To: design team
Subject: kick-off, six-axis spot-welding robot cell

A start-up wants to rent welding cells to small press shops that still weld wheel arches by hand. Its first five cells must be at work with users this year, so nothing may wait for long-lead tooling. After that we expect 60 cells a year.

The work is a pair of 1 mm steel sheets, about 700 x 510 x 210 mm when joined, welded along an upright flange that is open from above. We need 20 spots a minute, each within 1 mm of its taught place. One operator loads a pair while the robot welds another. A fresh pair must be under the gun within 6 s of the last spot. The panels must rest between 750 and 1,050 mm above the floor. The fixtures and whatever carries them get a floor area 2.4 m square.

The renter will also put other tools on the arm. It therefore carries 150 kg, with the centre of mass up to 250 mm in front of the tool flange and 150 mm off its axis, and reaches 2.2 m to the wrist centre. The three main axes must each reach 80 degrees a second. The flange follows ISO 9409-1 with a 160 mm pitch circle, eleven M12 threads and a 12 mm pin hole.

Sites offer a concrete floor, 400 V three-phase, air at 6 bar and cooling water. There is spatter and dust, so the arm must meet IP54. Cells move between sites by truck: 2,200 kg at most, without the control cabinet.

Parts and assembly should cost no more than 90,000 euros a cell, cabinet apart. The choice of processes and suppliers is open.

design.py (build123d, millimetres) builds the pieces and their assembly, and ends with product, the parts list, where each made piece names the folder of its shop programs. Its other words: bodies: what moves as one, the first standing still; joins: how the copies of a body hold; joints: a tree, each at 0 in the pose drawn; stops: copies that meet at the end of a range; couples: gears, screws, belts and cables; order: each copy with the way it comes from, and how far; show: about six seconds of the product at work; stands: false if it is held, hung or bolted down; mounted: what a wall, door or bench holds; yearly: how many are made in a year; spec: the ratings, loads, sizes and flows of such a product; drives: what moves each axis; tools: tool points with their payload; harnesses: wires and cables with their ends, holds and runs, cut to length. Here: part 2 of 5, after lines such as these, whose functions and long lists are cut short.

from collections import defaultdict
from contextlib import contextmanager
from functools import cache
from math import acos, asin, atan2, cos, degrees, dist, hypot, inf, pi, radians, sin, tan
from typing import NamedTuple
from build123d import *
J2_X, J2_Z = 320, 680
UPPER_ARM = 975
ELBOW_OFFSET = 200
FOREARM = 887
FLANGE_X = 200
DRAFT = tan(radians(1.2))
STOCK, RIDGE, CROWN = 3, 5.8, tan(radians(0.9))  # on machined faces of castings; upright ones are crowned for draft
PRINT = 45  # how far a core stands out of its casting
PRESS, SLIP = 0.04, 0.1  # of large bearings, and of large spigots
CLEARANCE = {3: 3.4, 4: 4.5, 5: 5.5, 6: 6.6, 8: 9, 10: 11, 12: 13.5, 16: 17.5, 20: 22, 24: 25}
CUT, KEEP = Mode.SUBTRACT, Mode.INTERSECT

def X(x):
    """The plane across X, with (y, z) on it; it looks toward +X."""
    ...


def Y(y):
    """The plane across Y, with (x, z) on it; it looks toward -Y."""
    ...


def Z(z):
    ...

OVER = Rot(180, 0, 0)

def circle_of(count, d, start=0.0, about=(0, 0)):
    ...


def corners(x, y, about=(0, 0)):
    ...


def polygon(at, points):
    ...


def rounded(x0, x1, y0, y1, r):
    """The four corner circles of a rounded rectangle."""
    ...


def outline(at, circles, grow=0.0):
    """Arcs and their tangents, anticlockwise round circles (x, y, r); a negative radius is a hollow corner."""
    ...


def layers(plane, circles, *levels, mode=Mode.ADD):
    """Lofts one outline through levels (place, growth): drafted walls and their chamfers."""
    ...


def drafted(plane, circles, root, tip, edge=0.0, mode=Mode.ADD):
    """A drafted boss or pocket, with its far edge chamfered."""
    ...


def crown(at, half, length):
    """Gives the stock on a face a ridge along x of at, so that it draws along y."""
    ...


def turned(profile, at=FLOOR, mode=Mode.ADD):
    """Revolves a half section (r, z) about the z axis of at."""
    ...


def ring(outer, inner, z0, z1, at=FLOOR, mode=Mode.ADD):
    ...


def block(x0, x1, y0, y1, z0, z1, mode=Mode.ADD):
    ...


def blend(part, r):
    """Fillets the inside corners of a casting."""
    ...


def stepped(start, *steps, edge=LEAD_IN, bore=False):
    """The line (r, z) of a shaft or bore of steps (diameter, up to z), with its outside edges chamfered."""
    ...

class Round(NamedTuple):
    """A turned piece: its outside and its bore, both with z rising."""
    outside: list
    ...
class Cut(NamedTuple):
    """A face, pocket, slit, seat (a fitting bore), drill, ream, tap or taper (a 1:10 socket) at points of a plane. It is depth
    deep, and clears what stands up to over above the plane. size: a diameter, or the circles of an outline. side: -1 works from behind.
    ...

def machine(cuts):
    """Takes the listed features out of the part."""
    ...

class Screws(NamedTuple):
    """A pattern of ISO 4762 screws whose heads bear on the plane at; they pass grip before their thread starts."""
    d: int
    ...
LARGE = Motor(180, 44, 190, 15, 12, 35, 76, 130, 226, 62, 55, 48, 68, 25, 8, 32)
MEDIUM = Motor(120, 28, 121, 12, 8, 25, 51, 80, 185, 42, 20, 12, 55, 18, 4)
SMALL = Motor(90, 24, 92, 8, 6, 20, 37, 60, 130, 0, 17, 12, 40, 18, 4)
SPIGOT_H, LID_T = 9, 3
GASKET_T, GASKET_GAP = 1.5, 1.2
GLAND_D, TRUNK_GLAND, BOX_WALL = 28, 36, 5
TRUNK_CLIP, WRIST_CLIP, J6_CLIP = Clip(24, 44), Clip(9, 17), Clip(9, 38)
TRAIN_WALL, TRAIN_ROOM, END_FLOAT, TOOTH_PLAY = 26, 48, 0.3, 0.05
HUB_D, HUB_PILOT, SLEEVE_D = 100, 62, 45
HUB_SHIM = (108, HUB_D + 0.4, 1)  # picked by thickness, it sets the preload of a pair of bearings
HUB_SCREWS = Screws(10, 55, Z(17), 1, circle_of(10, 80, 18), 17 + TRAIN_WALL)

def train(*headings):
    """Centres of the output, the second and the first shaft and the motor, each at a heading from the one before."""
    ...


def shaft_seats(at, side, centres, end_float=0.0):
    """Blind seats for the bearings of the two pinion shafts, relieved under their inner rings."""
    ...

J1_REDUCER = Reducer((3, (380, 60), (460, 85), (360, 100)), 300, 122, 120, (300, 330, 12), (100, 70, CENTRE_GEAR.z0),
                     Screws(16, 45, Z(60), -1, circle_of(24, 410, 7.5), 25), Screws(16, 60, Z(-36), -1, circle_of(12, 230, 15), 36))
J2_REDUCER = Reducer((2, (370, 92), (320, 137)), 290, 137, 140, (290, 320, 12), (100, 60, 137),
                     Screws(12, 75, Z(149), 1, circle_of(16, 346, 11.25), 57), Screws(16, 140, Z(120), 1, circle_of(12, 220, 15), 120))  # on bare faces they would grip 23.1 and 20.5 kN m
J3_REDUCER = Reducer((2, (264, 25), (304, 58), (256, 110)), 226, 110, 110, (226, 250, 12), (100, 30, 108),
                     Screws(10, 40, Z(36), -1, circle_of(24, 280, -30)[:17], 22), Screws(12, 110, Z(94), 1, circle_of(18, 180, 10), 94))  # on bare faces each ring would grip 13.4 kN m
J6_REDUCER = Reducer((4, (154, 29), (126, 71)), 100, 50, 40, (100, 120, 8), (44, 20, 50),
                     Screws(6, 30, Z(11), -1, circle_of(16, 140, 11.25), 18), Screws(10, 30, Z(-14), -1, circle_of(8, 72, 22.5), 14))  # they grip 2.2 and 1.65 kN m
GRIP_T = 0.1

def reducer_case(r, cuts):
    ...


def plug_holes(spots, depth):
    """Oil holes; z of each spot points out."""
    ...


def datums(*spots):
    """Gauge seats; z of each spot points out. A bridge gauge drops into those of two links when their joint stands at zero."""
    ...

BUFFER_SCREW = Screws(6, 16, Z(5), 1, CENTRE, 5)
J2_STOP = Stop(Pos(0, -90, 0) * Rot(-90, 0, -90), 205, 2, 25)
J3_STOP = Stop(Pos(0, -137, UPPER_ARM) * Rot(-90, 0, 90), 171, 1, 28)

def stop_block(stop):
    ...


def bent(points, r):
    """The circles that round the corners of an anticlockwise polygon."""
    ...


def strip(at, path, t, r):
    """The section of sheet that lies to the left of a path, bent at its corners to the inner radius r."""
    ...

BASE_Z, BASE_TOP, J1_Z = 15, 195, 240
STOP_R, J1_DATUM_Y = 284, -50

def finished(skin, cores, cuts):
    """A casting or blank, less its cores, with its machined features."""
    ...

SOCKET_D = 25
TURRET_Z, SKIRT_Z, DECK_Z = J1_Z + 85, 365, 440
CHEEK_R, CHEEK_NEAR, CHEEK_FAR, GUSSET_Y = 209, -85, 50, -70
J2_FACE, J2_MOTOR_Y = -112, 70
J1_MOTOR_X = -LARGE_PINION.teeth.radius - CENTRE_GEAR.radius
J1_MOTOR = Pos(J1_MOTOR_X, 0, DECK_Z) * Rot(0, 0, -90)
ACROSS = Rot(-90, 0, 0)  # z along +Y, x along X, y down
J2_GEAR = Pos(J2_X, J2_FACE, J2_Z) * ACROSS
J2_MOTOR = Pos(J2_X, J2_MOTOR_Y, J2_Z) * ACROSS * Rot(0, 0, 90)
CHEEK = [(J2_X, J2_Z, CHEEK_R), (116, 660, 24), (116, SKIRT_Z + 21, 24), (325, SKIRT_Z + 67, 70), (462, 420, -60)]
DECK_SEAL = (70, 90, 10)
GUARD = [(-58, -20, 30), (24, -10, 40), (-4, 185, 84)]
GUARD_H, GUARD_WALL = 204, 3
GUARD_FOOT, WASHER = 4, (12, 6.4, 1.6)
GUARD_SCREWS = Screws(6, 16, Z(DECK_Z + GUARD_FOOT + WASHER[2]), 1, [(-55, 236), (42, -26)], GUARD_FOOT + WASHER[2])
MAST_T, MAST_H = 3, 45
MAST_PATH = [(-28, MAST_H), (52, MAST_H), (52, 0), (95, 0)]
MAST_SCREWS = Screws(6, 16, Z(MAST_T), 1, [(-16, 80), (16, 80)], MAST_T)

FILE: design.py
# The stop pin's whole shank stands in a bored socket, and its thread only keeps it there
# Tempered to a yield of 950 MPa, it bears the drive's peak (630 MPa); an overrun at full speed bends it some 10 degrees, and it is replaced.
STOP_D, STOP_SEAT = 42, 58
STOP_THREAD = (16, STOP_SEAT + 20, STOP_SEAT + 4)  # size, from z, to z
STOP_PIN = Round(stepped(-145, (28, -95), (STOP_D, -82), (48, -77), (STOP_D - 0.04, STOP_SEAT), STOP_THREAD[:2]))
STOP_SOCKET = Cut("tap", STOP_THREAD[0], Z(SKIRT_Z + STOP_SEAT + 6), -1, 18, [(STOP_R, 0)])
STOP_SLEEVE = (34, 27, 50)
J2_LUG = [(70, 672, 6), (122, 672, 6), (128, 742, 6)]
CHEEK_HOLES = [(195, 394), (300, 394), (402, 492), (160, 526), (195, 492)]  # for the fork-lift pockets, and for the hose pack's holder
# J1 is filled to its upper plug and drained low on its reducer; J2 has a drain, a level plug and a filler
# The other gear cases have two plugs each: the arm turns one to the bottom, and the other vents.
TURRET_PLUGS = [Y(-100) * Pos(-235, 402), *(J2_MOTOR * Pos(down, back, -2) for down, back in ((136, 0), (-20, 118), (-64, 118)))]
J1_DRAIN = X(-186) * Pos(0, 21) * OVER
J1_DRAIN_CUTS = [*plug_holes([J1_DRAIN], 14), Cut("drill", 10, J1_DRAIN, 1, 36)]
TURRET_CUTS = [
    Cut("face", 484, Z(TURRET_Z), -1, 0, over=6),
    Cut("seat", J1_REDUCER.spigot, Z(TURRET_Z), -1, 16),
    J1_REDUCER.case_screws.within(Z(J1_Z)).tapped(),
    Cut("pocket", 50, Z(SKIRT_Z), -1, 0, [(STOP_R, 0)], 4),
    Cut("seat", STOP_D, Z(SKIRT_Z), -1, STOP_SEAT, STOP_SOCKET.points),
    Cut("drill", CLEARANCE[STOP_THREAD[0]], Z(SKIRT_Z + STOP_SEAT), -1, 6, STOP_SOCKET.points, pointed=True),
    STOP_SOCKET,
    Cut("face", bent([(-330, -150), (-66, -150), (-66, -52), (74, -52), (74, 66), (130, 136), (130, 320), (-330, 320)], 32), Z(DECK_Z), 1, 0, over=6),
    *LARGE.seating(J1_MOTOR),
    Cut("seat", DECK_SEAL[1], Z(DECK_Z), 1, DECK_SEAL[2]),
    GUARD_SCREWS.tapped(),
    MAST_SCREWS.within(Z(DECK_Z)).tapped(),
    Cut("pocket", 373, J2_GEAR * Z(92), -1, GRIP_T, over=68),
    Cut("seat", J2_REDUCER.spigot, J2_GEAR * Z(92), -1, 47),
    Cut("face", 324, J2_MOTOR, 1, 0, over=STOCK + 1),
    *LARGE.seating(J2_MOTOR),
    *J2_REDUCER.case_screws.within(J2_GEAR).sunk(17),
    Cut("pocket", 28, Y(CHEEK_FAR), -1, 2, CHEEK_HOLES, 4),
    Cut("pocket", [(156, 450, 14), (126, 442, 14)], Y(CHEEK_FAR), -1, 2, over=1),  # seat for a cable bracket
    Cut("tap", 12, Y(CHEEK_FAR - 2), -1, 20, CHEEK_HOLES),
    *plug_holes(TURRET_PLUGS, 56),
    *datums(X(-232) * Pos(J1_DATUM_Y, 338) * OVER, X(J2_X + CHEEK_R) * Pos(-50, J2_Z)),
]


def slab(plan, z0, z1):
    """A level plate whose faces have draft toward both ends of Y."""
    fall = 300 * CROWN
    with BuildPart() as part:
        extrude(outline(Z(z0), plan), z1 - z0)
        extrude(polygon(X(0), [(0, z0), (300, z0 + fall), (300, z1 - fall), (0, z1), (-300, z1 - fall), (-300, z0 + fall)]), 400, both=True, mode=KEEP)
    return part.part


@cache
def turret_skin():
    with BuildPart() as turret:
        turned([(0, 340), (230, 340), (230, 352), (222, 361), (190, 363), (182, 369), (180, 410), (170, 420), (0, 424)])
        add(slab([(0, 0, 230)], TURRET_Z - RIDGE, 350))
        add(slab(bent([(-284, 102), (-288, 0), (-284, -102), (-80, -104), (-30, -82), (120, -80), (120, 0), (-80, 104)], 16), 356, DECK_Z + RIDGE))
        add(slab([(-80, 0, 20), (80, 0, 20), (-4, 185, 90)], 412, DECK_Z + RIDGE))
        layers(Y, CHEEK, (CHEEK_NEAR, -12), (CHEEK_NEAR + 10, -2), (0, 0), (CHEEK_FAR - 12, -1), (CHEEK_FAR, -13))
        drafted(Y, [(J2_X, J2_Z, 158)], CHEEK_FAR - 5, J2_MOTOR_Y + STOCK, 8)
        drafted(Y, [(J2_X, J2_Z, 194)], CHEEK_FAR - 5, CHEEK_FAR + 3, 1)  # rim round the motor's seat
        layers(Y, [(-30, 436, 10), (104, 436, 10), (104, 655, 10), (68, 640, 10)], (GUSSET_Y, 0), (-76, -1), (CHEEK_NEAR + 2, -7))  # gusset
        layers(Y, rounded(100, 217, 345, 376, 4), (CHEEK_NEAR + 9, -2), (0, 0), (CHEEK_FAR - 10, -1))
        layers(Y, J2_LUG, (CHEEK_NEAR + 1, -1), (GUSSET_Y, 0))
        rear, front = J2_STOP.meets("J2")
        for start, end in ((rear - 24, rear), (front, front + 14)):  # lugs for the J2 buffers
            layers(Y, J2_STOP.lug((J2_X, J2_Z), start, end), (J2_FACE + 1, -0.3), (GUSSET_Y, 0.6))
        drafted(Y, bent([(14, 452), (58, 452), (58, 512), (38, 512)], 5), CHEEK_NEAR + 4, CHEEK_NEAR - 3, 1)  # pad on the gusset
        layers(Y, rounded(-232, -205, TURRET_Z - 3, 352, 3), (0, 0), (-64, -1.4))  # pad for the gauge
        drafted(Y, [(0, 340, 19)], 190, 236, 2)
    return turret.part


@cache
def turret_cores():
    with BuildPart() as gear_room:
        turned([(0, 270), (175, 285), (175, TURRET_Z + 12), (158, TURRET_Z + 14), (158, 397), (152, 403), (39, 403), (39, 495), (0, 505)])
        turned([(0, 368), (70, 368), (76, 374), (76, 404), (58, 412), (58, 495), (0, 505)], Pos(J1_MOTOR_X, 0))
    with BuildPart() as cheek_room:
        turned([(0, -20), (180, -20), (183, 88), (157, 88), (155, 144), (149, 150), (61, 152), (59, 230), (0, 230)], J2_GEAR)
        skirt = [(130, 442, 20), (355, 434, 20), (378, 478, 14), (J2_X, J2_Z, -192), (124, 575, 14)]
        layers(Y, skirt, (CHEEK_NEAR + 16, -6), (CHEEK_NEAR + 22, 0), (CHEEK_FAR - 22, 0), (CHEEK_FAR - 16, -6))
        extrude(outline(Y(-30), [(200, 480, 36), (240, 560, 36)]), 30)
        turned([(0, 40), (40, 40), (33, STOP_SEAT + 8), (14, STOP_SEAT + 39), (0, STOP_SEAT + 39)], Pos(STOP_R, 0, SKIRT_Z), CUT)  # boss over the stop pin
    return [gear_room.part, cheek_room.part]


def make_turret():
    return finished(turret_skin(), turret_cores(), TURRET_CUTS)


def make_round(shape, cuts=()):
    with BuildPart() as part:
        turned(shape.section)
        machine(cuts)
    return part.part


def make_cable_mast():
    with BuildPart() as mast:
        extrude(strip(X(-28), MAST_PATH, MAST_T, MAST_T), 56, dir=(1, 0, 0))
        machine([MAST_SCREWS.holes(), Cut("pocket", TRUNK_GLAND, Z(MAST_H + MAST_T), 1, MAST_T)])
    return mast.part


def make_cable_guard():
    with BuildPart() as guard:
        layers(Z, GUARD, (0, 0), (GUARD_H - 8, 0), (GUARD_H, -8))
        layers(Z, GUARD, (0, -GUARD_WALL), (GUARD_H - 9, -GUARD_WALL), (GUARD_H - GUARD_WALL, -9), mode=CUT)
        for x, y in GUARD_SCREWS.points:  # wells for its screws
            ring(20, 0, 0, GUARD_H - 2, Pos(x, y))
        machine([Cut("pocket", 14, Z(GUARD_FOOT), 1, 0, GUARD_SCREWS.points, GUARD_H), GUARD_SCREWS.within(Z(-DECK_Z)).holes()])
        extrude(outline(X(-100), rounded(-19, 19, -30, GUARD_H - 5, 17)), 22, mode=CUT)
        extrude(outline(X(20), rounded(188, 240, -30, GUARD_H - 24, 20)), 80, mode=CUT)  # slots for the harness
    return guard.part


# ---------------------------------------------------------------- upper arm
J3_FACE = -160
ARM_WALL = 9
# along the arm, half width, inner face, outer face, chamfer
ARM_ROWS = [(0, 114, -116, -217, 26), (38, 153, -116, -217, 30), (210, 147, -116, -217, 30), (345, 139, -118, -221, 30),
            (680, 113, -160, -264, 30), (830, 101, -164, -270, 30), (UPPER_ARM, 85, -164, -270, 30)]
ARM_J2 = Pos(0, J2_FACE, 0) * ACROSS
ARM_J3 = Pos(0, J3_FACE, UPPER_ARM) * ACROSS
ARM_WINDOWS = [(125, -217, 84, 34), (884, -270, 64, 40)]  # along, face, half width, half length
ARM_HATCH = (500, 32, 42)
STOPPER_T, STOPPER_GRIP = 8, 1  # rubber stoppers shut the windows and the hatch
ARM_STOPPERS = {"Shoulder stopper": Y(ARM_WINDOWS[0][1] + ARM_WALL) * Pos(0, ARM_WINDOWS[0][0]), "Elbow stopper": Y(ARM_WINDOWS[1][1] + ARM_WALL) * Pos(0, ARM_WINDOWS[1][0]),
                "Hatch stopper": Pos(0, -146.5, ARM_HATCH[0]) * Rot(7, 0, 0) * ACROSS}
ARM_CLAMPS = [Pos(0, y, s) * ACROSS for s, y in ((280, -203), (680, -247))]
ARM_CLAMP_SCREWS = Screws(8, 25, Z(-12), -1, [(-47, 0), (47, 0)], 12)
ARM_CLAMP_H, ARM_BUNDLE = 26, 20
ARM_BUFFERS = J2_STOP.spots + J3_STOP.spots
ARM_CUTS = [
    Cut("face", 384, ARM_J2, 1, GRIP_T, over=6),
    Cut("seat", J2_REDUCER.pilot, ARM_J2, 1, 8),
    J2_REDUCER.carrier_screws.within(ARM_J2).tapped(),
    Cut("face", 284, ARM_J3, 1, GRIP_T, over=6),
    Cut("seat", J3_REDUCER.pilot, ARM_J3, 1, 8),
    J3_REDUCER.carrier_screws.within(ARM_J3).tapped(),
    Cut("pocket", rounded(-42, 42, 176, 208, 6), Y(-213.5), 1, 0, over=5),  # label fields
    Cut("pocket", rounded(-40, 40, 800, 826, 6), Y(-266), 1, 0, over=5),
    *(BUFFER_SCREW.within(at).tapped() for at in ARM_BUFFERS),
    Cut("tap", 10, X(137), 1, 13, [(-190, 510), (-190, 550)]),  # for the hose pack's holder
    *datums(X(178) * Pos(J2_FACE - 11, 0), X(-130) * Pos(J3_FACE - 7.5, UPPER_ARM) * OVER),
    *(cut for at in ARM_CLAMPS for cut in (Cut("pocket", 30, at * ARM_CLAMP_SCREWS.at, -1, 0, ARM_CLAMP_SCREWS.points, 6),
                                           ARM_CLAMP_SCREWS.within(at).holes())),
]


def arm_section(s, half, inner, outer, cut, wall=0):
    """Chamfered, and crowned on both faces for draft."""
    half, inner, outer, cut = half - wall, inner - wall, outer + wall, cut - 0.6 * wall
    fall = DRAFT * (half - cut)
    side = [(2, outer), (half - cut, outer + fall), (half, outer + cut), (half, inner - 0.7 * cut), (half - cut, inner - fall), (2, inner)]
    return [(0, outer), *side, (0, inner)], polygon(Z(s), side + [(-x, y) for x, y in side[::-1]])


def arm_beam(wall):
    loft([arm_section(*row, wall)[1] for row in ARM_ROWS], ruled=True)
    for row, turn in ((ARM_ROWS[0], 1), (ARM_ROWS[-1], -1)):
        revolve(polygon(Z(row[0]), arm_section(*row, wall)[0]), Axis((0, 0, row[0]), (0, turn, 0)), 180)
    loft([polygon(X(x), [(-219 + rise, -30), (-193 + rise, -125), (-240, -125), (-240, -30)]) for x, rise in ((-130, wall + 3), (0, wall), (130, wall + 3))],
         ruled=True, mode=CUT)


def oval(y, s, a, b):
    return Y(y) * Pos(0, s) * Face(Wire([Edge.make_ellipse(a, b)]))


@cache
def upper_arm_skin():
    with BuildPart() as arm:
        arm_beam(0)
        for at, r, t in ((ARM_J2 * Rot(0, 0, 90), 178, 32), (ARM_J3 * Rot(0, 0, -90), 130, 24)):
            turned([(0, 8), (r, 8), (r, 10 - t), (r - 8, -t), (0, -t - 0.08 * r)], at)
            crown(at, r + 2, r + 2)
        layers(X, rounded(-215, -165, 490, 570, 12), (116, 0), (133, -1), (137, -5))  # pad for the hose pack
        for stop in (J2_STOP, J3_STOP):
            add(stop_block(stop))
    return arm.part


@cache
def upper_arm_core():
    with BuildPart() as core:
        arm_beam(ARM_WALL)
        turned([(0, 10), (190, 10), (150, -34), (0, -38)], ARM_J2, CUT)
        turned([(0, 10), (140, 10), (105, -27), (0, -30)], ARM_J3, CUT)
        for at in ARM_CLAMPS:
            extrude(polygon(at, corners(150, 16)), -16, mode=CUT)
        for at, r in ((ARM_J2, J2_REDUCER.pilot / 2 - 5), (ARM_J3, J3_REDUCER.pilot / 2 - 5)):
            turned([(0, -50), (r, -50), (r, PRINT), (0, PRINT + 8)], at)
        for s, y, a, b in ARM_WINDOWS:
            extrude(oval(y + 20, s, a, b), 60, dir=(0, -1, 0))
        _, a, b = ARM_HATCH
        extrude(outline(ARM_STOPPERS["Hatch stopper"] * Z(-24), rounded(-a, a, -b, b, 24)), 80)
    return core.part


def make_upper_arm():
    return finished(upper_arm_skin(), [upper_arm_core()], ARM_CUTS)


def make_window_stopper(window):
    with BuildPart() as stopper:
        with BuildSketch():
            Ellipse(*(half + STOPPER_GRIP for half in window[2:]))
        extrude(amount=STOPPER_T)
    return stopper.part


def make_hatch_stopper():
    return make_plate(*(2 * (half + STOPPER_GRIP) for half in ARM_HATCH[1:]), STOPPER_T, 24 + STOPPER_GRIP)


def make_arm_clamp():
    with BuildPart() as clamp:
        block(-55, 55, -8, 8, 0, 14)
        extrude(outline(Y(8), [(0, ARM_CLAMP_H, 15), (-18, 8, 4), (18, 8, 4)]), 16)
        turned(Round(stepped(-8, (ARM_BUNDLE, 8), edge=1.5, bore=True)).section, Z(ARM_CLAMP_H) * Y(0), CUT)
        machine([ARM_CLAMP_SCREWS.tapped()])
    return clamp.part


# ---------------------------------------------------------------- elbow housing and forearm tube
J3_GEAR = Pos(0, J3_FACE, -ELBOW_OFFSET) * ACROSS
J3_NEAR, J3_MOTOR_Y, DRUM_R = -102, -16, 164
J3_LINER = J3_MOTOR_Y - J3_FACE - LARGE.reach
J3_MOTOR = Pos(0, J3_MOTOR_Y, -ELBOW_OFFSET) * ACROSS * Rot(0, 0, 180)
J3_CASE = J3_GEAR * Rot(0, 0, 180)
BARREL_R, NOSE_R, NOSE_X = 104, 120, 192
FLANGE_ROOM = 2.5  # milled clear beside a motor's flange
TRAIN_X = -140
J4_TRAIN = X(TRAIN_X) * OVER
J4_CENTRES = train(9.5, -60, 77)
J4_MOTOR = J4_TRAIN * Pos(*J4_CENTRES[3], -TRAIN_WALL) * OVER * Rot(0, 0, 180)
GEAR_CASE = [(0, -12, 148), (164, -69, 87.5), (220, 40, 36), (205, 93, 36)]
J4_CHAMBER = [(0, 0, 101), (*J4_CENTRES[2], 77), (*J4_CENTRES[1], 92)]
J4_JOINT, COVER_TOP, CAP_TOP = 25, 66, 128
J4_CROWN = (J4_TRAIN * Z(J4_JOINT) * Rot(0, 0, 90), 260, 170)
DUCT = (203, 92)
J4_COVER_SCREWS = Screws(6, 45, Z(J4_JOINT + 33), 1, [(-120, -12), (-78, -100), (-78, 82), (5, -132), (85, -145), (5, 116), (150, 112), (232, 22)], 33)
J4_DOWELS = [(-108, -58), (226, 52)]
J4_DOWEL_HOLES = Cut("ream", 8, J4_TRAIN * Z(J4_JOINT), 1, 11, J4_DOWELS)
CAP_SCREWS = Screws(6, 60, Z(COVER_TOP + 50), 1, [(-62, -72), (-62, 52), (160, -95), (95, 82)], 50)
NOSE_BEARING, TAIL_BEARING = (150, 210, 38), (100, 140, 25)
TUBE_D, TUBE_END, TUBE_FLANGE_D, TUBE_PILOT = 170, 330, 208, 130
NOSE_SEAL, SLEEVE_SEAL = (TUBE_D, 210, 15), (SLEEVE_D, 62, 8)
TUBE_START, NOSE_BEARING_X = TRAIN_X + TRAIN_WALL, NOSE_X - NOSE_SEAL[2] - 1 - NOSE_BEARING[2]
WRIST_SCREWS = Screws(10, 40, Z(TUBE_END - 14), -1, circle_of(16, 188, 11.25), 14)
WRIST_DOWEL = [(94, 0)]
TUBE = Round(stepped(TUBE_START, (112, 132), (NOSE_BEARING[0] + PRESS, NOSE_BEARING_X + NOSE_BEARING[2]), (TUBE_D, TUBE_END - 14), (TUBE_FLANGE_D, TUBE_END),
                     (TUBE_PILOT - SLIP, TUBE_END + 6)),
             stepped(TUBE_START, (HUB_PILOT, TUBE_START + 4), (54, TUBE_START + 28), bore=True)[:-1])
TUBE_CUTS = [HUB_SCREWS.within(Z(TRAIN_X) * OVER).tapped(), Cut("drill", CLEARANCE[10], Z(TUBE_END), 1, 15, WRIST_SCREWS.points),
             Cut("ream", 10, Z(TUBE_END), 1, 15, WRIST_DOWEL), *datums(X(-TUBE_FLANGE_D / 2) * Pos(0, TUBE_END - 7) * OVER)]
CABLE_SLEEVE = Round(stepped(-10, (SLEEVE_D + 0.04, 57), edge=0.5), stepped(-10, (38, 57), bore=True))
ELBOW_PLUGS = [J3_MOTOR * Pos(0, -116, -2), J3_MOTOR * Pos(116, 0, -2), Pos(110, 0, 117), Y(117) * Pos(126, 0) * OVER]
ELBOW_CUTS = [
    Cut("face", 336, Y(J3_NEAR), 1, GRIP_T, [(0, -ELBOW_OFFSET)], 50),
    Cut("seat", J3_REDUCER.spigot, Y(J3_NEAR), 1, 54, [(0, -ELBOW_OFFSET)]),
    J3_REDUCER.case_screws.within(J3_CASE).tapped(),
    Cut("face", rounded(-114, 114, -210, LARGE.flange / 2 + FLANGE_ROOM, 32), J3_MOTOR, 1, 0, over=46),  # and past the barrel
    *LARGE.seating(J3_MOTOR),
    Cut("face", 2 * NOSE_R + 4, X(NOSE_X), 1, 0, over=8),
    Cut("seat", NOSE_BEARING[1] - PRESS, X(NOSE_X), 1, NOSE_X - NOSE_BEARING_X),
    Cut("face", rounded(-110, MEDIUM.flange / 2 + FLANGE_ROOM, -110, 110, 32), J4_MOTOR, 1, 0, over=16),
    *MEDIUM.seating(J4_MOTOR),
    Cut("face", [(x, y, r + 6) for x, y, r in GEAR_CASE], J4_TRAIN * Z(J4_JOINT), 1, 0, over=6),
    Cut("pocket", J4_CHAMBER, J4_TRAIN, 1, 0, over=J4_JOINT),
    Cut("seat", TAIL_BEARING[1] - PRESS, J4_TRAIN, 1, TAIL_BEARING[2]),
    *shaft_seats(J4_TRAIN, 1, J4_CENTRES),
    Cut("pocket", 34, J4_TRAIN, 1, TRAIN_WALL - SPIGOT_H, J4_CENTRES[3:]),
    Cut("pocket", GLAND_D, J4_TRAIN * Z(J4_JOINT), 1, 62, [DUCT]),
    J4_COVER_SCREWS.within(J4_TRAIN).tapped(),
    J4_DOWEL_HOLES,
    *plug_holes(ELBOW_PLUGS, 52),
    Cut("tap", 10, Z(117), 1, 16, corners(40, 22, (-13, 0))),  # for the hose pack's holder
    Cut("pocket", 26, J3_MOTOR * Z(-2), 1, 0, [(-88, -116)], 6),
    Cut("tap", 10, J3_MOTOR * Z(-2), 1, 16, [(-88, -116)]),
    *(Cut("tap", 8, Y(-56 * side), side, 12, [(-45, 102), (30, 102)]) for side in (1, -1)),
    *datums(X(-DRUM_R) * Pos(-50, -ELBOW_OFFSET) * OVER, Y(-NOSE_R - 4) * Pos(162, 0)),
]
J4_COVER_CUTS = [
    Cut("face", [(x, y, r + 6) for x, y, r in GEAR_CASE], Z(COVER_TOP), 1, 0, over=STOCK + 1),
    *J4_COVER_SCREWS.sunk(8),
    CAP_SCREWS.tapped(),
    Cut("pocket", GLAND_D, Z(COVER_TOP), 1, 9),
    Cut("pocket", GLAND_D, Z(COVER_TOP), 1, COVER_TOP - J4_JOINT + 1, [DUCT]),
    Cut("face", [(x, y, r + 6) for x, y, r in GEAR_CASE], Z(J4_JOINT), -1, 0, over=STOCK + 1),
    Cut("pocket", J4_CHAMBER, Z(TRAIN_ROOM), -1, 0, over=TRAIN_ROOM - J4_JOINT),
    *shaft_seats(Z(TRAIN_ROOM), -1, J4_CENTRES, END_FLOAT),
    Cut("seat", SLEEVE_SEAL[1], Z(TRAIN_ROOM), -1, SLEEVE_SEAL[2]),
    Cut("pocket", SLEEVE_D + 5, Z(TRAIN_ROOM + SLEEVE_SEAL[2]), -1, 2),
    Cut("ream", 8, Z(J4_JOINT), -1, 11, J4_DOWELS),
]


def train_plane(z):
    return J4_TRAIN * Z(z)


@cache
def elbow_skin():
    with BuildPart() as housing:
        layers(train_plane, GEAR_CASE, (J4_JOINT + 10, 0), (4, 0), (-26, -14))
        crown(*J4_CROWN)
        crown(train_plane(-18) * OVER * Rot(0, 0, 90), *J4_CROWN[1:])
        extrude(outline(train_plane(-36), bent([(40, -58), (246, -51), (246, 76), (40, 83)], 14)), 46)  # motor pad
        crown(train_plane(-TRAIN_WALL) * OVER * Rot(0, 0, 90), *J4_CROWN[1:])
        loft([outline(X(x), [circle]) for x, circle in ((-143, (0, 12, 147)), (-100, (0, 14, 117)), (-52, (0, 0, BARREL_R - 1)))], ruled=True)
        turned([(0, -60), (BARREL_R, -60), (BARREL_R, 118), (NOSE_R, 130), (NOSE_R, NOSE_X - 8), (NOSE_R - 5, NOSE_X + STOCK), (0, NOSE_X + 14)], X(0))
        layers(Y, [(0, -ELBOW_OFFSET, DRUM_R), (222, -208, -46), (222, -148, 12), (222, -134, 10), (178, -110, -14), (140, -90, 20)],
               (J3_MOTOR_Y + STOCK, 0), (J3_NEAR + 4, -2), (J3_NEAR - STOCK, -6))
        layers(Y, rounded(-76, 50, 60, 117, 10), (-56, -5), (-52, -1.2), (0, 0), (52, -1.2), (56, -5))  # pad for equipment
        layers(Y, rounded(88, 138, 90, 122, 8), (-30, -4), (-27, -0.7), (0, 0), (27, -0.7), (30, -4))  # boss for the oil plug
        drafted(Y, [(126, 0, 23)], 90, NOSE_R - 1, 2)
        drafted(Y, [(162, -24, 12), (162, 24, 12)], -108, -NOSE_R - 4, 2)  # pad for the gauge
        folded, raised = (180 - heading for heading in J3_STOP.meets("J3")[::-1])
        layers(Y, J3_STOP.lug((0, -ELBOW_OFFSET), raised - 360, folded), (J3_FACE + 3, 0), (0, 3))  # lug for the J3 buffers
    return housing.part


@cache
def elbow_cores():
    with BuildPart() as bore:
        turned([(0, -160), (65, -160), (65, -100), (73, -96), (73, 112), (98, 134), (101, NOSE_X + 26), (0, NOSE_X + PRINT)], X(0))
        loft([outline(X(x), [circle]) for x, circle in ((-108, (4, 14, 88)), (-98, (4, 14, 98)), (-50, (8, 8, 80)), (70, (8, 8, 80)), (84, (0, 0, 70)))], ruled=True)
        extrude(outline(train_plane(STOCK), J4_CHAMBER, -STOCK), J4_JOINT + 7)
        crown(*J4_CROWN)
        layers(train_plane, [(0, 0, 90), (150, -20, 50)], (J4_JOINT, 0), (J4_JOINT + PRINT, -2))
        crown(Pos(10 - PRINT, 0) * J4_CROWN[0], *J4_CROWN[1:])
    with BuildPart() as drum:
        turned([(0, 20), (124, 20), (125, 109), (61, 109), (60, 160), (0, 160)], J3_GEAR)
    return [bore.part, drum.part]


def make_elbow_housing():
    return finished(elbow_skin(), elbow_cores(), ELBOW_CUTS)


def cover_core(room, rim, roof, slim):
    """The room under a cover, with its print."""
    with BuildPart() as core:
        layers(Z, room, (rim - 25, -slim - 1), (rim, -slim), (roof - 3, -slim - 1), (roof, -slim - 4))
    return core.part


def j4_cover_skin():
    with BuildPart() as cover:
        layers(Z, GEAR_CASE, (J4_JOINT - STOCK, 0), (COVER_TOP + STOCK, -3))
    return cover.part


def j4_cover_core():
    return cover_core(J4_CHAMBER, J4_JOINT - STOCK, TRAIN_ROOM - STOCK, STOCK)


def make_elbow_gear_cover():
    return finished(j4_cover_skin(), [j4_cover_core()], J4_COVER_CUTS)


CAP_CUTS = [
    Cut("face", [(x, y, r + 6) for x, y, r in GEAR_CASE], Z(COVER_TOP + GASKET_GAP), -1, 0, over=STOCK + GASKET_GAP + 1),
    Cut("pocket", 136, Z(CAP_TOP), 1, 3, [(0, -8)], STOCK + 1),
    Cut("pocket", 100, Z(CAP_TOP - 3), 1, 3, [(0, -8)]),
    *CAP_SCREWS.sunk(13),
]


def cap_skin():
    with BuildPart() as cap:
        layers(Z, GEAR_CASE, (COVER_TOP - STOCK, -3), (COVER_TOP + 14, -4), (CAP_TOP - 3, -26), (CAP_TOP, -30))
        drafted(Z, [(0, -8, 18)], CAP_TOP - 1, CAP_TOP + STOCK)  # pad for the sprue
    return cap.part


def cap_core():
    with BuildPart() as core:
        layers(Z, GEAR_CASE, (COVER_TOP - 28, -11), (COVER_TOP - STOCK, -10), (COVER_TOP + 13, -11), (CAP_TOP - 9, -30))
        for x, y in CAP_SCREWS.points:
            layers(Z, [(x, y, 8)], (COVER_TOP - STOCK, 0), (CAP_TOP, 1.5), mode=CUT)
    return core.part


def make_elbow_cap():
    return finished(cap_skin(), [cap_core()], CAP_CUTS)


def make_elbow_gasket():
    with BuildPart() as gasket:
        extrude(outline(Z(0), GEAR_CASE, -3), GASKET_T)
        extrude(outline(Z(0), [(0, 0, 24), (*DUCT, 20)]), GASKET_T, mode=CUT)  # round the harness and its glands
        machine([CAP_SCREWS.within(Z(-COVER_TOP)).holes()])
    return gasket.part


def tube_skin():
    with BuildPart() as tube:
        turned([(0, TUBE_START - 9), (59, TUBE_START - 2), (59, 126), (78, 129), (78, 170), (88, 173), (88, TUBE_END - 20), (107, TUBE_END - 17),
                (107, TUBE_END + 2), (70, TUBE_END + 6), (68, TUBE_END + 9), (0, TUBE_END + 17)])
        blend(tube, 2.5)
    return tube.part


def tube_core():
    with BuildPart() as core:
        turned([(0, TUBE_START - PRINT - 4), (27, TUBE_START - PRINT), (27, TUBE_START + 28), (42, TUBE_START + 44), (42, 130), (60, 170), (66, 200),
                (66, 290), (54, 312), (54, TUBE_END + PRINT), (0, TUBE_END + PRINT + 8)])
    return core.part

def make_forearm_tube():
    with BuildPart() as tube:
        turned(Round(TUBE.outside).section)
        add(tube_core(), mode=CUT)
        turned(Round(TUBE.inside[:5]).section, mode=CUT)
        machine(TUBE_CUTS)
    return tube.part


# ---------------------------------------------------------------- wrist
NECK_X = TUBE_END - FOREARM
FORK, CHEEK_Y = 80, 104
J5_TRAIN, J5_IDLE = Y(-CHEEK_Y), Y(CHEEK_Y) * OVER  # z points out of each cheek
J5_CENTRES = train(180, 180, 180)
J5_MOTOR = J5_TRAIN * Pos(*J5_CENTRES[3], -TRAIN_WALL) * OVER * Rot(0, 0, 90)
J5_JOINT = 21
FORK_BEARING, FORK_SEAL = (HUB_D, 125, 13), (HUB_D, 120, 8)
BULKHEAD_X = -500


def both_sides(*half):
    """An outline from its upper half, which runs from the nose to the tail."""
    return [*half, *((x, -y, r) for x, y, r in half[:0:-1][half[-1][1] == 0:])]


WRIST_SIDE = both_sides((0, 0, 117), (-250, 72, 40), (-440, 62, 40))
J5_CHAMBER = both_sides((0, 0, 101), (-115, 0, 94), (-380, 0, 70))
J5_ROOF = both_sides((0, 0, 84), (-115, 0, 90), (-380, 0, 60))
MOTOR_BAY = both_sides((-172, 0, 18), (-242, 56, 14), (-290, 76, 16), (-436, 66, 16))
J5_COVER_SCREWS = Screws(5, 25, Z(J5_JOINT + 14), 1, [(109, 0)] + [(x, s * y) for x, y in ((30, 105), (-100, 104), (-270, 99), (-440, 84)) for s in (1, -1)], 14)
J5_DOWELS = [(-190, 100), (-360, -92)]
J5_COVER_DOWEL_HOLES = Cut("ream", 8, Z(J5_JOINT), -1, 11, J5_DOWELS)
CABLE_COVER_SIDE = both_sides((0, 0, 106), (-250, 66, 40), (-440, 58, 40))
CABLE_COVER_TOP = both_sides((0, 0, 78), (-250, 64, 14), (-392, 58, 14))
CABLE_COVER_H = 33
CABLE_COVER_SCREWS = Screws(5, 20, Z(9), 1, [(x, s * y) for x, y in ((55, 78), (-110, 93), (-266, 94), (-456, 86)) for s in (1, -1)], 9)
STRIPE_GAP = (-205, -55)
WRIST_CLIP_AT = J5_IDLE * Pos(-135, 0)
WRIST_CUTS = [
    Cut("face", [(x, y, r + 6) for x, y, r in WRIST_SIDE], J5_IDLE, 1, 0, over=STOCK + 1),
    Cut("pocket", [(-250, 51, 12.3), (-359, 58, 6), (-359, -58, 6), (-250, -51, 12.3)], J5_TRAIN * Z(-TRAIN_WALL), -1, 0, over=STOCK + 1),
    *MEDIUM.seating(J5_MOTOR),
    CABLE_COVER_SCREWS.within(J5_IDLE).tapped(),
    WRIST_CLIP.screw.within(WRIST_CLIP_AT).tapped(),
    Cut("face", [(x, y, r + 6) for x, y, r in WRIST_SIDE], J5_TRAIN * Z(J5_JOINT), 1, 0, over=STOCK + 1),
    Cut("pocket", J5_CHAMBER, J5_TRAIN, 1, 0, over=J5_JOINT),
    *(cut for at in (J5_TRAIN, J5_IDLE) for cut in (Cut("seat", FORK_BEARING[1] - PRESS, at, 1, FORK_BEARING[2]),
                                                    Cut("seat", FORK_SEAL[1], at * Z(-FORK_BEARING[2]), 1, 12))),
    *shaft_seats(J5_TRAIN, 1, J5_CENTRES),
    Cut("pocket", 34, J5_TRAIN, 1, TRAIN_WALL - SPIGOT_H, J5_CENTRES[3:]),
    J5_COVER_SCREWS.within(J5_TRAIN).tapped(),
    Cut("seat", 8 - PRESS / 2, J5_TRAIN * Z(J5_JOINT), 1, 11, J5_DOWELS),
    Cut("face", TUBE_FLANGE_D + 12, X(NECK_X), -1, 0, over=8),
    Cut("seat", TUBE_PILOT, X(NECK_X), -1, 7),
    Cut("pocket", GLAND_D, X(BULKHEAD_X), -1, 9),
    WRIST_SCREWS.within(X(-FOREARM)).tapped(),
    Cut("ream", 10, X(NECK_X), -1, 14, WRIST_DOWEL),
    Cut("pocket", 22, Y(96), -1, 0, [(-500, 0)], 4),
    Cut("tap", 10, Y(96), -1, 16, [(-500, 0)]),  # for the hose pack's holder
    *datums(Pos(0, -114, 118.5)),
]
J5_PLUGS = [Pos(x, 0, COVER_TOP - 4) for x in (-418, 56)]
J5_COVER_CUTS = [
    Cut("face", [(x, y, r + 6) for x, y, r in WRIST_SIDE], Z(J5_JOINT), -1, 0, over=STOCK + 1),
    Cut("pocket", J5_ROOF, Z(TRAIN_ROOM), -1, 0, over=12),
    *shaft_seats(Z(TRAIN_ROOM), -1, J5_CENTRES, END_FLOAT),
    J5_COVER_DOWEL_HOLES,
    *J5_COVER_SCREWS.sunk(25),
    *plug_holes(J5_PLUGS, 24),
]
CABLE_COVER_CUTS = [Cut("face", [(x, y, r + 6) for x, y, r in CABLE_COVER_SIDE], Z(GASKET_GAP), -1, 0, over=STOCK + GASKET_GAP + 1), *CABLE_COVER_SCREWS.sunk(20)]


def neck_section(x, near, far, high, r):
    """Rounded, and crowned for draft."""
    a, b, c, d = rounded(-near, far, -high, high, r)
    ridge = high - r + 1.3 * DRAFT * (near - r)
    return outline(X(x), [a, (0, ridge, r), b, c, (0, -ridge, r), d])


@cache
def wrist_skin():
    r = TUBE_FLANGE_D / 2
    with BuildPart() as housing:
        sides = [outline(Y(y), WRIST_SIDE, grow) for y, grow in ((-CHEEK_Y - J5_JOINT - STOCK, 0), (-95, 2), (0, 4), (80, 2))]
        loft([*sides, outline(Y(CHEEK_Y + STOCK), CABLE_COVER_SIDE, 1)], ruled=True)  # its far face bears the cable cover's whole rim
        turned([(0, NECK_X - 9), (r, NECK_X - STOCK), (r, -519), (r - 3, -516), (0, -516)], X(0))
        loft([neck_section(-518, 96, 96, 96, 92), neck_section(-462, 122, 100, 98, 44)], ruled=True)
    return housing.part


@cache
def wrist_cores():
    with BuildPart() as fork:
        root = [(170, 165), (-270, 165), (-262, 120), (-228, 74), (-168, 46), (-134, 0)]
        extrude(outline(Y(120), bent(root + [(x, -z) for x, z in root[-2::-1]], 20)), 240)
        gap = [(FORK, 92), (FORK + 19, 107), (FORK + 19, 170), (-FORK - 27, 170), (-FORK - 27, 114), (-FORK, 92)]  # flared for flange and adapter
        extrude(polygon(X(-300), gap + [(y, -z) for y, z in gap[::-1]]), 500, mode=KEEP)
        ring(FORK_SEAL[1] - 8, 0, -135, 135, Y(0))
    with BuildPart() as bay:
        layers(Y, MOTOR_BAY, (TRAIN_WALL - CHEEK_Y + STOCK, 0), (CHEEK_Y + STOCK, 1), (CHEEK_Y + PRINT, -1))
        turned([(0, BULKHEAD_X + 8), (70, BULKHEAD_X + 8), (78, -470), (78, -440), (0, -440)], X(0))
    with BuildPart() as neck:
        turned([(0, NECK_X - PRINT - 8), (61, NECK_X - PRINT), (61, NECK_X + 14), (74, NECK_X + 28), (70, BULKHEAD_X), (0, BULKHEAD_X)], X(0))
    return [fork.part, bay.part, neck.part, J5_TRAIN * Z(STOCK) * OVER * cover_core(J5_CHAMBER, -J5_JOINT, 0, STOCK)]


def make_wrist_housing():
    return finished(wrist_skin(), wrist_cores(), WRIST_CUTS)


def stripes(z, tail, nose, slope=()):
    """slope: the places (x, z) by which the rear stripe climbs the cover's back."""
    rear = [(x, low, 0) for x, low in slope or [(tail, z - 3)]] + [(tail, z + 3, -3)]
    loft([outline(Z(level), rounded(x, STRIPE_GAP[0], -22, 22, 6), grow + DRAFT * max(z - 3 - level, 0)) for x, level, grow in rear], ruled=True)
    layers(Z, rounded(STRIPE_GAP[1], nose, -22, 22, 6), (z - 3, 0), (z + 3, -3))


def j5_cover_skin():
    with BuildPart() as cover:
        layers(Z, WRIST_SIDE, (J5_JOINT - STOCK, 0), (40, -1), (COVER_TOP - 1, -35))
        stripes(COVER_TOP - 1, -443, 78)
    return cover.part


def j5_cover_core():
    with BuildPart() as core:
        loft([outline(Z(z), room, grow) for z, room, grow in
              ((-8, J5_CHAMBER, -1), (J5_JOINT - STOCK, J5_CHAMBER, 0), (34, J5_CHAMBER, -1), (TRAIN_ROOM - STOCK, J5_ROOF, -3))], ruled=True)
    return core.part


def make_wrist_gear_cover():
    return finished(j5_cover_skin(), [j5_cover_core()], J5_COVER_CUTS)


def cable_cover_skin():
    with BuildPart() as cover:
        loft([outline(Z(z), side, grow) for z, side, grow in
              ((-STOCK, CABLE_COVER_SIDE, 0), (12, CABLE_COVER_SIDE, -1), (CABLE_COVER_H, CABLE_COVER_TOP, 0))], ruled=True)
        stripes(CABLE_COVER_H, -409, 74, [(-478, 10), (-477, 15.5)])
    return cover.part


def cable_cover_core():
    with BuildPart() as core:
        loft([outline(Z(z), side, grow) for z, side, grow in
              ((-28, CABLE_COVER_SIDE, -7), (-STOCK, CABLE_COVER_SIDE, -6), (9, CABLE_COVER_SIDE, -7), (CABLE_COVER_H - 5, CABLE_COVER_TOP, -2))], ruled=True)
        for x, y in CABLE_COVER_SCREWS.points:
            layers(Z, [(x, y, 7), (x, 1.12 * y, 7)], (-STOCK, 0), (CABLE_COVER_H, 1), mode=CUT)
    return core.part


def make_wrist_cable_cover():
    return finished(cable_cover_skin(), [cable_cover_core()], CABLE_COVER_CUTS)


def make_wrist_gasket():
    with BuildPart() as gasket:
        extrude(outline(Z(0), CABLE_COVER_SIDE), GASKET_T)
        extrude(outline(Z(0), CABLE_COVER_SIDE, -9), GASKET_T, mode=CUT)
        for x, y in CABLE_COVER_SCREWS.points:
            ring(14, CLEARANCE[5], 0, GASKET_T, Pos(x, y))
        machine([CABLE_COVER_SCREWS.holes()])
    return gasket.part


TILT_REAR, TILT_FRONT, J6_FACE = -96, 137, 166
J6_GEAR = Pos(J6_FACE, 0) * Rot(0, -90, 0)
J6_MOTOR = J6_GEAR * Z(J6_REDUCER.case[-1][1])
TRUNNION = Round(stepped(-TRAIN_WALL - 3, (HUB_PILOT - 0.03, -TRAIN_WALL), (HUB_D + PRESS, HUB_SHIM[2]), (HUB_SHIM[0], 4), edge=0.5),
                 stepped(-TRAIN_WALL - 3, (54, 4), edge=1.5, bore=True))
TRUNNION_SCREWS = Screws(8, 35, Z(-5), 1, HUB_SCREWS.points[::2], TRAIN_WALL - 5)
TRUNNION_CUTS = TRUNNION_SCREWS.sunk(9)
TILT_CAP_T = 4
TILT_CAP_SCREWS = Screws(5, 12, Z(TILT_CAP_T), 1, corners(52, 48), TILT_CAP_T + GASKET_GAP)
TILT_CAP_AT = X(TILT_REAR - GASKET_GAP) * OVER
TILT_CUTS = [
    Cut("face", 250, X(TILT_FRONT), 1, 0, over=STOCK + 1),
    Cut("seat", J6_REDUCER.spigot, X(TILT_FRONT), 1, 44),
    J6_REDUCER.case_screws.within(J6_GEAR).tapped(),
    Cut("face", 220, TILT_CAP_AT * Z(-GASKET_GAP), 1, 0, over=STOCK + 1),
    TILT_CAP_SCREWS.within(TILT_CAP_AT).tapped(),
    *(cut for at in (J5_TRAIN, J5_IDLE) for cut in (Cut("face", rounded(-125, 165, -110, 110, 12), at * Z(-TRAIN_WALL), 1, 0, over=8),
                                                    Cut("seat", HUB_PILOT, at * Z(-TRAIN_WALL), 1, 4))),
    HUB_SCREWS.within(J5_TRAIN).tapped(),
    Cut("pocket", 54, J5_IDLE * Z(-TRAIN_WALL - 4), 1, 22),
    TRUNNION_SCREWS.within(J5_IDLE).tapped(33),
    *datums(Pos(0, -36, 74), Pos(120, 0, 92)),
]
# ISO 9409-1-160-11-M12
TOOL_FLANGE = Round(stepped(0, (200, 26), (150, FLANGE_X - J6_FACE), edge=1.5), stepped(0, (100, 20), (J6_REDUCER.pilot, FLANGE_X - J6_FACE), bore=True))
TOOL_HOLES = circle_of(12, 160, -90)
TOOL_FLANGE_CUTS = [Cut("tap", 12, Z(0), -1, 19, TOOL_HOLES[1:]), Cut("ream", 12, Z(0), -1, 14, TOOL_HOLES[:1]),
                    J6_REDUCER.carrier_screws.within(Z(FLANGE_X - J6_FACE)).holes(), *datums(X(100) * Pos(0, 13))]
J6_PLUGS = [Cut("tap", 8, Rot(0, 0, turn) * X(76.5) * Pos(0, 22), 1, 10, over=1) for turn in (0, 180)]


def tilt_skin():
    with BuildPart() as body:
        loft([outline(X(x), rounded(-y, y, -z, z, r)) for x, y, z, r in
              ((TILT_REAR - STOCK, 79.6, 70, 46), (-58, 80.4, 72, 40), (80, 82.8, 76, 40), (100, 83.2, 91, 56), (TILT_FRONT + STOCK, 83.9, 92, 57))], ruled=True)
    return body.part


def tilt_core():
    with BuildPart() as core:
        turned([(0, TILT_REAR - PRINT), (60, TILT_REAR - PRINT), (62, TILT_REAR - STOCK), (64, -60), (64, 80), (61, 92), (60, TILT_FRONT + STOCK),
                (0, TILT_FRONT + STOCK)], X(0))
        extrude(polygon(Z(-70), [(-64, -66), (64, -66), (52, -54), (-52, -54)]), 140, dir=(0, 0, 1), mode=CUT)  # keeps the hub's threads blind
    return core.part


def make_tilt_body():
    return finished(tilt_skin(), [tilt_core()], TILT_CUTS)


def make_tilt_cap(t=TILT_CAP_T, cuts=()):
    return make_plate(150, 138, t, 45, [TILT_CAP_SCREWS.holes(), *cuts])


def make_tilt_gasket():
    return make_tilt_cap(GASKET_T, [Cut("pocket", 122, Z(GASKET_T), 1, GASKET_T)])


def make_j6_reducer_case():
    motor = Z(J6_REDUCER.case[-1][1])
    return reducer_case(J6_REDUCER, [*J6_REDUCER.case_screws.sunk(8), *SMALL.seating(motor), Cut("pocket", 34, motor, 1, 22),
                                     *J6_PLUGS, *(plug._replace(kind="drill", size=4, depth=27) for plug in J6_PLUGS)])


# ---------------------------------------------------------------- spot gun; z = 0 is the tool flange, and the jaws open along X
# It makes 20 spots a minute, each with 8 kA for 0.2 s and 2 kN for 0.4 s: 2.1 kA and 274 N m as steady values.
# Only transformer, shunt, bus bars and arms are live: each arm is clamped in an insulating sleeve, so holders, drive and frame stay at earth.
# A 1 kilohm resistor ties the fixed pole to the transformer's earthed case: a fault from the primary trips the weld timer's 30 mA breaker, and no weld current strays.
ADAPTER_T, GUN_BASE_T, GUN_PLATE_T, GUN_COVER_T = 13, 12, 18, 3
GUN_TOP = -ADAPTER_T - GUN_BASE_T
GUN_OPEN = 7
PIVOT_X, PIVOT_Z, PIVOT_D, JAW_Y = 50, -86, 30, -45
HOLDER, HOLDER_END, TIP_Z = 50, -250, -450  # the drive's 750 N m give 2 kN at the caps
PLATE_GAP = HOLDER + 4  # the fixed holder fills it
SHEET_T = 1

# The adapter stays on the tool flange; the gun comes off it whole, by eight screws that stand outside the flange.
ADAPTER = Round([(122, -ADAPTER_T), (123, -12), (123, -6), (102, 0), (49.95, 0), (49.95, 5), (49, 6)], stepped(-ADAPTER_T, (50, 6), bore=True))
ADAPTER_SCREWS = Screws(12, 25, Z(-9), -1, [TOOL_HOLES[k] for k in (2, 4, 5, 10, 11)], 9)
GUN_SCREWS = Screws(8, 20, Z(-4.5), 1, circle_of(8, 220), ADAPTER_T - 4.5)
GUN_DOWELS = [(-40, 85), (50, -80)]
# The drive's reducer is of the size of J6's, which bears 397 and 1091 N m. It stands through a window of the base into a pocket of the adapter
GUN_GEAR_D, GUN_GEAR_L, GUN_MOTOR_D, GUN_MOTOR_END, GUN_DRIVE_L = 154, 65, 120, 128, 146
# The transformer hangs behind the drive, under a tail of the base. x of this frame runs along the tail, which lies aslant behind the gun
TAIL_HEADING = 125
TAIL = Rot(0, 0, TAIL_HEADING)
TRANSFORMER_NEAR, TRANSFORMER_FAR, TRANSFORMER_W, TRANSFORMER_LOW = 175, 310, 188, -153
# With the tail turned to the side, a waist in base and cover passes the wrist's cheek at both ends of J5; with the tail toward the forearm, it would strike the arm beyond J5's 105 degrees
WAISTS = [bent([(x, side * y) for x, y in [(61, 122), (104, 88), (125, 88), (185, 110), (150, 150)][::side]], 6) for side in (1, -1)]
REAR_PLATE_AT, FRONT_PLATE_AT = Y(0), Y(JAW_Y - PLATE_GAP / 2)
REAR_PLATE = bent([(-130, GUN_TOP + 1), (-130, -122), (-92, -160), (78, -160), (86, -150), (86, GUN_TOP + 1)], 4)
FRONT_PLATE = bent([(-76, GUN_TOP + 1), (-86, -60), (-86, -122), (-70, -138), (-14, -138), (0, -154), (70, -154), (86, -138), (86, -60), (76, GUN_TOP + 1)], 4)
PLATE_EDGE = Cut("face", rounded(-170, 170, -70, 90, 12), Y(GUN_TOP), -1, 0, over=1)
HANGER_SCREWS = [Screws(8, 30, Z(-ADAPTER_T), 1, [(x, y) for x in xs], GUN_BASE_T) for y, xs in ((-9, (-88, -12, 52)), (-81, (-22, 22)))]
ADAPTER_CUTS = [*ADAPTER_SCREWS.sunk(ADAPTER_T - 9), *GUN_SCREWS.sunk(6), *(Cut("pocket", 16, screws.at, -1, 9, screws.points) for screws in HANGER_SCREWS),
                Cut("ream", 12, Z(0), 1, ADAPTER_T + 1, TOOL_HOLES[:1]), Cut("ream", 8, Z(0), 1, ADAPTER_T + 1, GUN_DOWELS),
                Cut("pocket", rounded(-PIVOT_X - 29, 29 - PIVOT_X, -3, GUN_GEAR_L + 3, 6), Z(-ADAPTER_T), -1, 5)]
GUN_BASE_D = 238
GUN_SOCKETS = {"Motor socket": Pos(-138, 95, -ADAPTER_T), "Resolver socket": Pos(-42, 162, -ADAPTER_T)}
TRANSFORMER_SCREWS = Screws(8, 25, TAIL * Z(-ADAPTER_T), 1, corners(34, 72, (TRANSFORMER_NEAR + 52, 0)), GUN_BASE_T)
GUN_BASE_CUTS = [GUN_SCREWS.tapped(GUN_BASE_T), *(screws.holes() for screws in (*HANGER_SCREWS, TRANSFORMER_SCREWS)),
                 *(Cut("pocket", [(x, y, r + 12) for x, y, r in waist], TAIL * Z(-ADAPTER_T), 1, 9) for waist in WAISTS),
                 Cut("ream", 8.02, Z(-ADAPTER_T), 1, GUN_BASE_T + 1, GUN_DOWELS), *(Cut("tap", SOCKET_D, at, 1, GUN_BASE_T + 3) for at in GUN_SOCKETS.values()),
                 *(Cut("tap", 6, Z(GUN_TOP + GUN_BASE_T / 2) * Rot(0, 0, turn) * X(GUN_BASE_D / 2), 1, 12) for turn in (240, 255))]  # for the hose pack's clamp
PIVOTS = [(-PIVOT_X, PIVOT_Z), (PIVOT_X, PIVOT_Z)]
GUN_DRIVE_AT = Y(0) * Pos(*PIVOTS[0]) * Rot(0, 0, -90)
GUN_DRIVE_SCREWS = Screws(8, 80, Z(-GUN_GEAR_L), -1, [p for k, p in enumerate(circle_of(12, 140)) if k not in (0, 5, 6, 7)], GUN_GEAR_L)
GUN_DRIVE_DOWELS, DRIVE_FLATS = circle_of(2, 140, 75), 30.04
TRANSFORMER_BACK = TAIL * X(TRANSFORMER_FAR)
TRANSFORMER_PORTS = Cut("tap", 10, TRANSFORMER_BACK, 1, 11, [(22, -98), (22, -122)])
JAW_SCREW = Screws(10, 75, Y(-11), -1, [(PIVOT_X, -114)], GUN_PLATE_T + PLATE_GAP - 11)
JAW_PIN_AT, JAW_PIN_D, PIN_SEAT = [(PIVOT_X, -138)], 20, 14  # with the pivot, it keeps the fixed jaw from turning and lines up the plates
GUN_COVER_SCREWS = [Screws(5, 12, X(x), side, [(-9, z) for z in rows], GUN_COVER_T) for x, side, rows in ((89, 1, (-55, -120)), (-133, -1, (-38, -104)))]
REAR_PLATE_CUTS = [PLATE_EDGE, *(cut._replace(at=REAR_PLATE_AT.inverse() * cut.at) for cut in (
    Cut("pocket", 72, Y(-GUN_PLATE_T), 1, GUN_PLATE_T + 0.5, PIVOTS[:1]),
    Cut("seat", PIVOT_D, Y(-GUN_PLATE_T), 1, PIN_SEAT, PIVOTS[1:]),
    Cut("seat", JAW_PIN_D, Y(-GUN_PLATE_T), 1, PIN_SEAT, JAW_PIN_AT),
    Cut("tap", 8, GUN_DRIVE_AT * Z(GUN_PLATE_T), 1, GUN_PLATE_T + 2.5, GUN_DRIVE_SCREWS.points),
    Cut("ream", 8, GUN_DRIVE_AT * Z(GUN_PLATE_T), 1, GUN_PLATE_T + 0.5, GUN_DRIVE_DOWELS),
    *JAW_SCREW._replace(grip=GUN_PLATE_T - 11).sunk(11),
    *(screws.tapped() for screws in (HANGER_SCREWS[0], *GUN_COVER_SCREWS))))]
FRONT_PLATE_CUTS = [PLATE_EDGE, Cut("seat", 36, Z(0), -1, GUN_PLATE_T + 0.5, PIVOTS), Cut("seat", JAW_PIN_D, Z(0), -1, PIN_SEAT, JAW_PIN_AT),
                    *(Cut("pocket", rounded(*box, 3.6), Z(GUN_PLATE_T), 1, 2) for box in  # flutes, which leave ribs round the pivots
                      ((-14, -4, -130, -46), (4, 14, -130, -46), (20, 78, -133, -125), (-72, -20, -133, -125))),
                    JAW_SCREW.within(FRONT_PLATE_AT.inverse()).tapped(GUN_PLATE_T), HANGER_SCREWS[1].within(FRONT_PLATE_AT.inverse()).tapped()]
FIXED_PIVOT = Round(stepped(GUN_PLATE_T - PIN_SEAT, (PIVOT_D - 0.03, 92.8)))
JAW_PIN = Round(stepped(GUN_PLATE_T - PIN_SEAT, (JAW_PIN_D - 0.03, 85.8)))

ROD_D, ROD_TOP, ROD_END = 30, -165, -385
LEAD_Z, ROD_FLAT, SLEEVE_OUT = -182, 10, 34
ARM_SLEEVE = Round(stepped(HOLDER_END - 2, (40, HOLDER_END), (SLEEVE_OUT - 0.04, HOLDER_END + 50), edge=0.4),
                   stepped(HOLDER_END - 2, (ROD_D, HOLDER_END + 50), edge=0.4, bore=True))
BUS_BAR = Round(stepped(0, (ROD_D - 0.1, -JAW_Y - ROD_FLAT), edge=0.5), stepped(0, (9, -JAW_Y - ROD_FLAT), edge=0, bore=True))
BAR_BUSH = Round(stepped(20, (SLEEVE_OUT + 0.08, 28), edge=0.4), stepped(20, (ROD_D, 28), edge=0.4, bore=True))  # by the bus bar it keys the arm
BAR_SCREWS = [Screws(8, 70, Y(JAW_Y - 12), 1, [(x, LEAD_Z)], 12 - JAW_Y) for x, _ in PIVOTS]
# A bent flat bar leads from one pole to the fixed arm, and a shunt of foils from the other to the moving arm
SHUNT_W, SHUNT_T, SHUNT_END = 32, 15, 20
SHUNT_BENDS = [(-PIVOT_X + SHUNT_T / 2, 84), (-130, 84)]  # of the face that lies on its pole
SHUNT_THREAD = BAR_SCREWS[0].tapped()
POLE_BAR_T, POLE_BAR_W, POLE_BAR_R, POLE_BAR_BEND = 20, 30, 40, (PIVOT_X, 35)
POLE_T, POLE_START, POLE_END = 20, TRANSFORMER_NEAR + 8, TRANSFORMER_NEAR + 52


def along_tail(corner):
    """How far to the tail's side a corner lies, and where a lead that runs on from it along the tail ends."""
    aside = (TAIL.inverse() * Pos(*corner)).position.Y
    return aside, tuple((TAIL * Pos(POLE_END, aside)).position)[:2]


(SHUNT_FACE, SHUNT_TIP), (POLE_BAR_ASIDE, POLE_BAR_TIP) = along_tail(SHUNT_BENDS[-1]), along_tail(POLE_BAR_BEND)
POLE_BAR_FACE = POLE_BAR_ASIDE + POLE_BAR_T / 2
POLE_SCREWS = [Screws(8, t + 15, TAIL * Y(face - side * t), side, [(POLE_START + 11, LEAD_Z), (POLE_END - 11, LEAD_Z)], t)
               for face, side, t in ((SHUNT_FACE, -1, SHUNT_T), (POLE_BAR_FACE, 1, POLE_BAR_T))]
POLE_BAR_CUTS = [BAR_SCREWS[1].tapped(), POLE_SCREWS[1].holes()]
EARTH_RESISTOR = TAIL * Pos(POLE_END + 12, POLE_BAR_FACE + 40, TRANSFORMER_LOW - 2) * OVER
RESISTOR_SCREWS = Screws(5, 10, Z(2), 1, [(0, -30), (0, 30)], 2)
TRANSFORMER_THREADS = [TRANSFORMER_PORTS, *(screws.tapped() for screws in (TRANSFORMER_SCREWS, *POLE_SCREWS, RESISTOR_SCREWS.within(EARTH_RESISTOR)))]

# An electrode's plain shank stands on the floor of a deep socket, on an O-ring. A steel collar draws the arm's slit end onto it with some 80 MPa,
# where the weld force pries with 30
ELECTRODE_D, ELECTRODE_BORE, ELECTRODE_SEAT, CAP_SHANK = 20, 10, 44, (12, 8)
ELECTRODE_RING = (14, 2)  # bore, cord
COLLAR_BORE, COLLAR_H, SLIT = 28, 25, 2
COLLAR_SIDE = [(0, 0, 20), (-30, 8, 4), (-30, -8, 4)]
COLLAR_SCREW = Screws(8, 20, Y(9), -1, [(-23, COLLAR_H / 2)], 9 + SLIT / 2)
COLLAR_CUTS = [Cut("seat", COLLAR_BORE, Z(COLLAR_H), 1, COLLAR_H + 0.5), *COLLAR_SCREW._replace(grip=8.5).sunk(9), COLLAR_SCREW.tapped(15),
               Cut("slit", [(-51, COLLAR_H / 2, 40), (-80, COLLAR_H / 2, 40)], Y(SLIT / 2), -1, SLIT)]
ELECTRODE_R, ELECTRODE_IN = 30, 9
ELECTRODE_DOWN = ROD_END + ELECTRODE_SEAT - TIP_Z - ELECTRODE_R
CAP_AT = X(ELECTRODE_R + ELECTRODE_IN)
ELECTRODE_CUTS = [Cut("taper", CAP_SHANK[0], CAP_AT, 1, CAP_SHANK[1] + 1)]

# Water enters each arm by its upper port, runs down a PTFE tube that follows the bend into the cap, to 5 mm from its floor,
# and returns outside the tube to the lower port. The tube is pressed into its plug on the bench, up to a shoulder below the inlet
WATER_Z, WATER_BORE, PORT_FACE = (-216, -236), 14, Y(ROD_D / 2 - 1.5)
WATER_PORTS = Cut("tap", 6, PORT_FACE, -1, 9, [(0, z) for z in WATER_Z])
PLUG_END = WATER_Z[0] - 15
WATER_PLUG = Round(stepped(PLUG_END, (WATER_BORE - 0.06, ROD_TOP), edge=0.5))
WATER_TUBE, WATER_TUBE_SEAT = (6, 4), 10
LEAD_HOLE = Cut("drill", 9, Y(ROD_FLAT), -1, ROD_D - 2, [(0, LEAD_Z)])
WATER_PLUG_CUTS = [Cut("drill", WATER_TUBE[0] - 0.1, Z(PLUG_END), -1, WATER_TUBE_SEAT, sink=8, pointed=True),
                   Cut("drill", WATER_TUBE[1], Z(PLUG_END), -1, 17, pointed=True),
                   Cut("drill", 5, Y(WATER_BORE / 2), -1, 7, WATER_PORTS.points[:1]), LEAD_HOLE._replace(at=Y(WATER_BORE / 2), depth=WATER_BORE + 4)]
FITTING_L, FITTING_THREAD = 18, {6: 5, 10: 8}
GUN_ARM = Round(stepped(ROD_END, (COLLAR_BORE - 0.04, ROD_END + COLLAR_H), (ROD_D + 2, -264), (ROD_D - 0.04, ROD_TOP), edge=0.5))
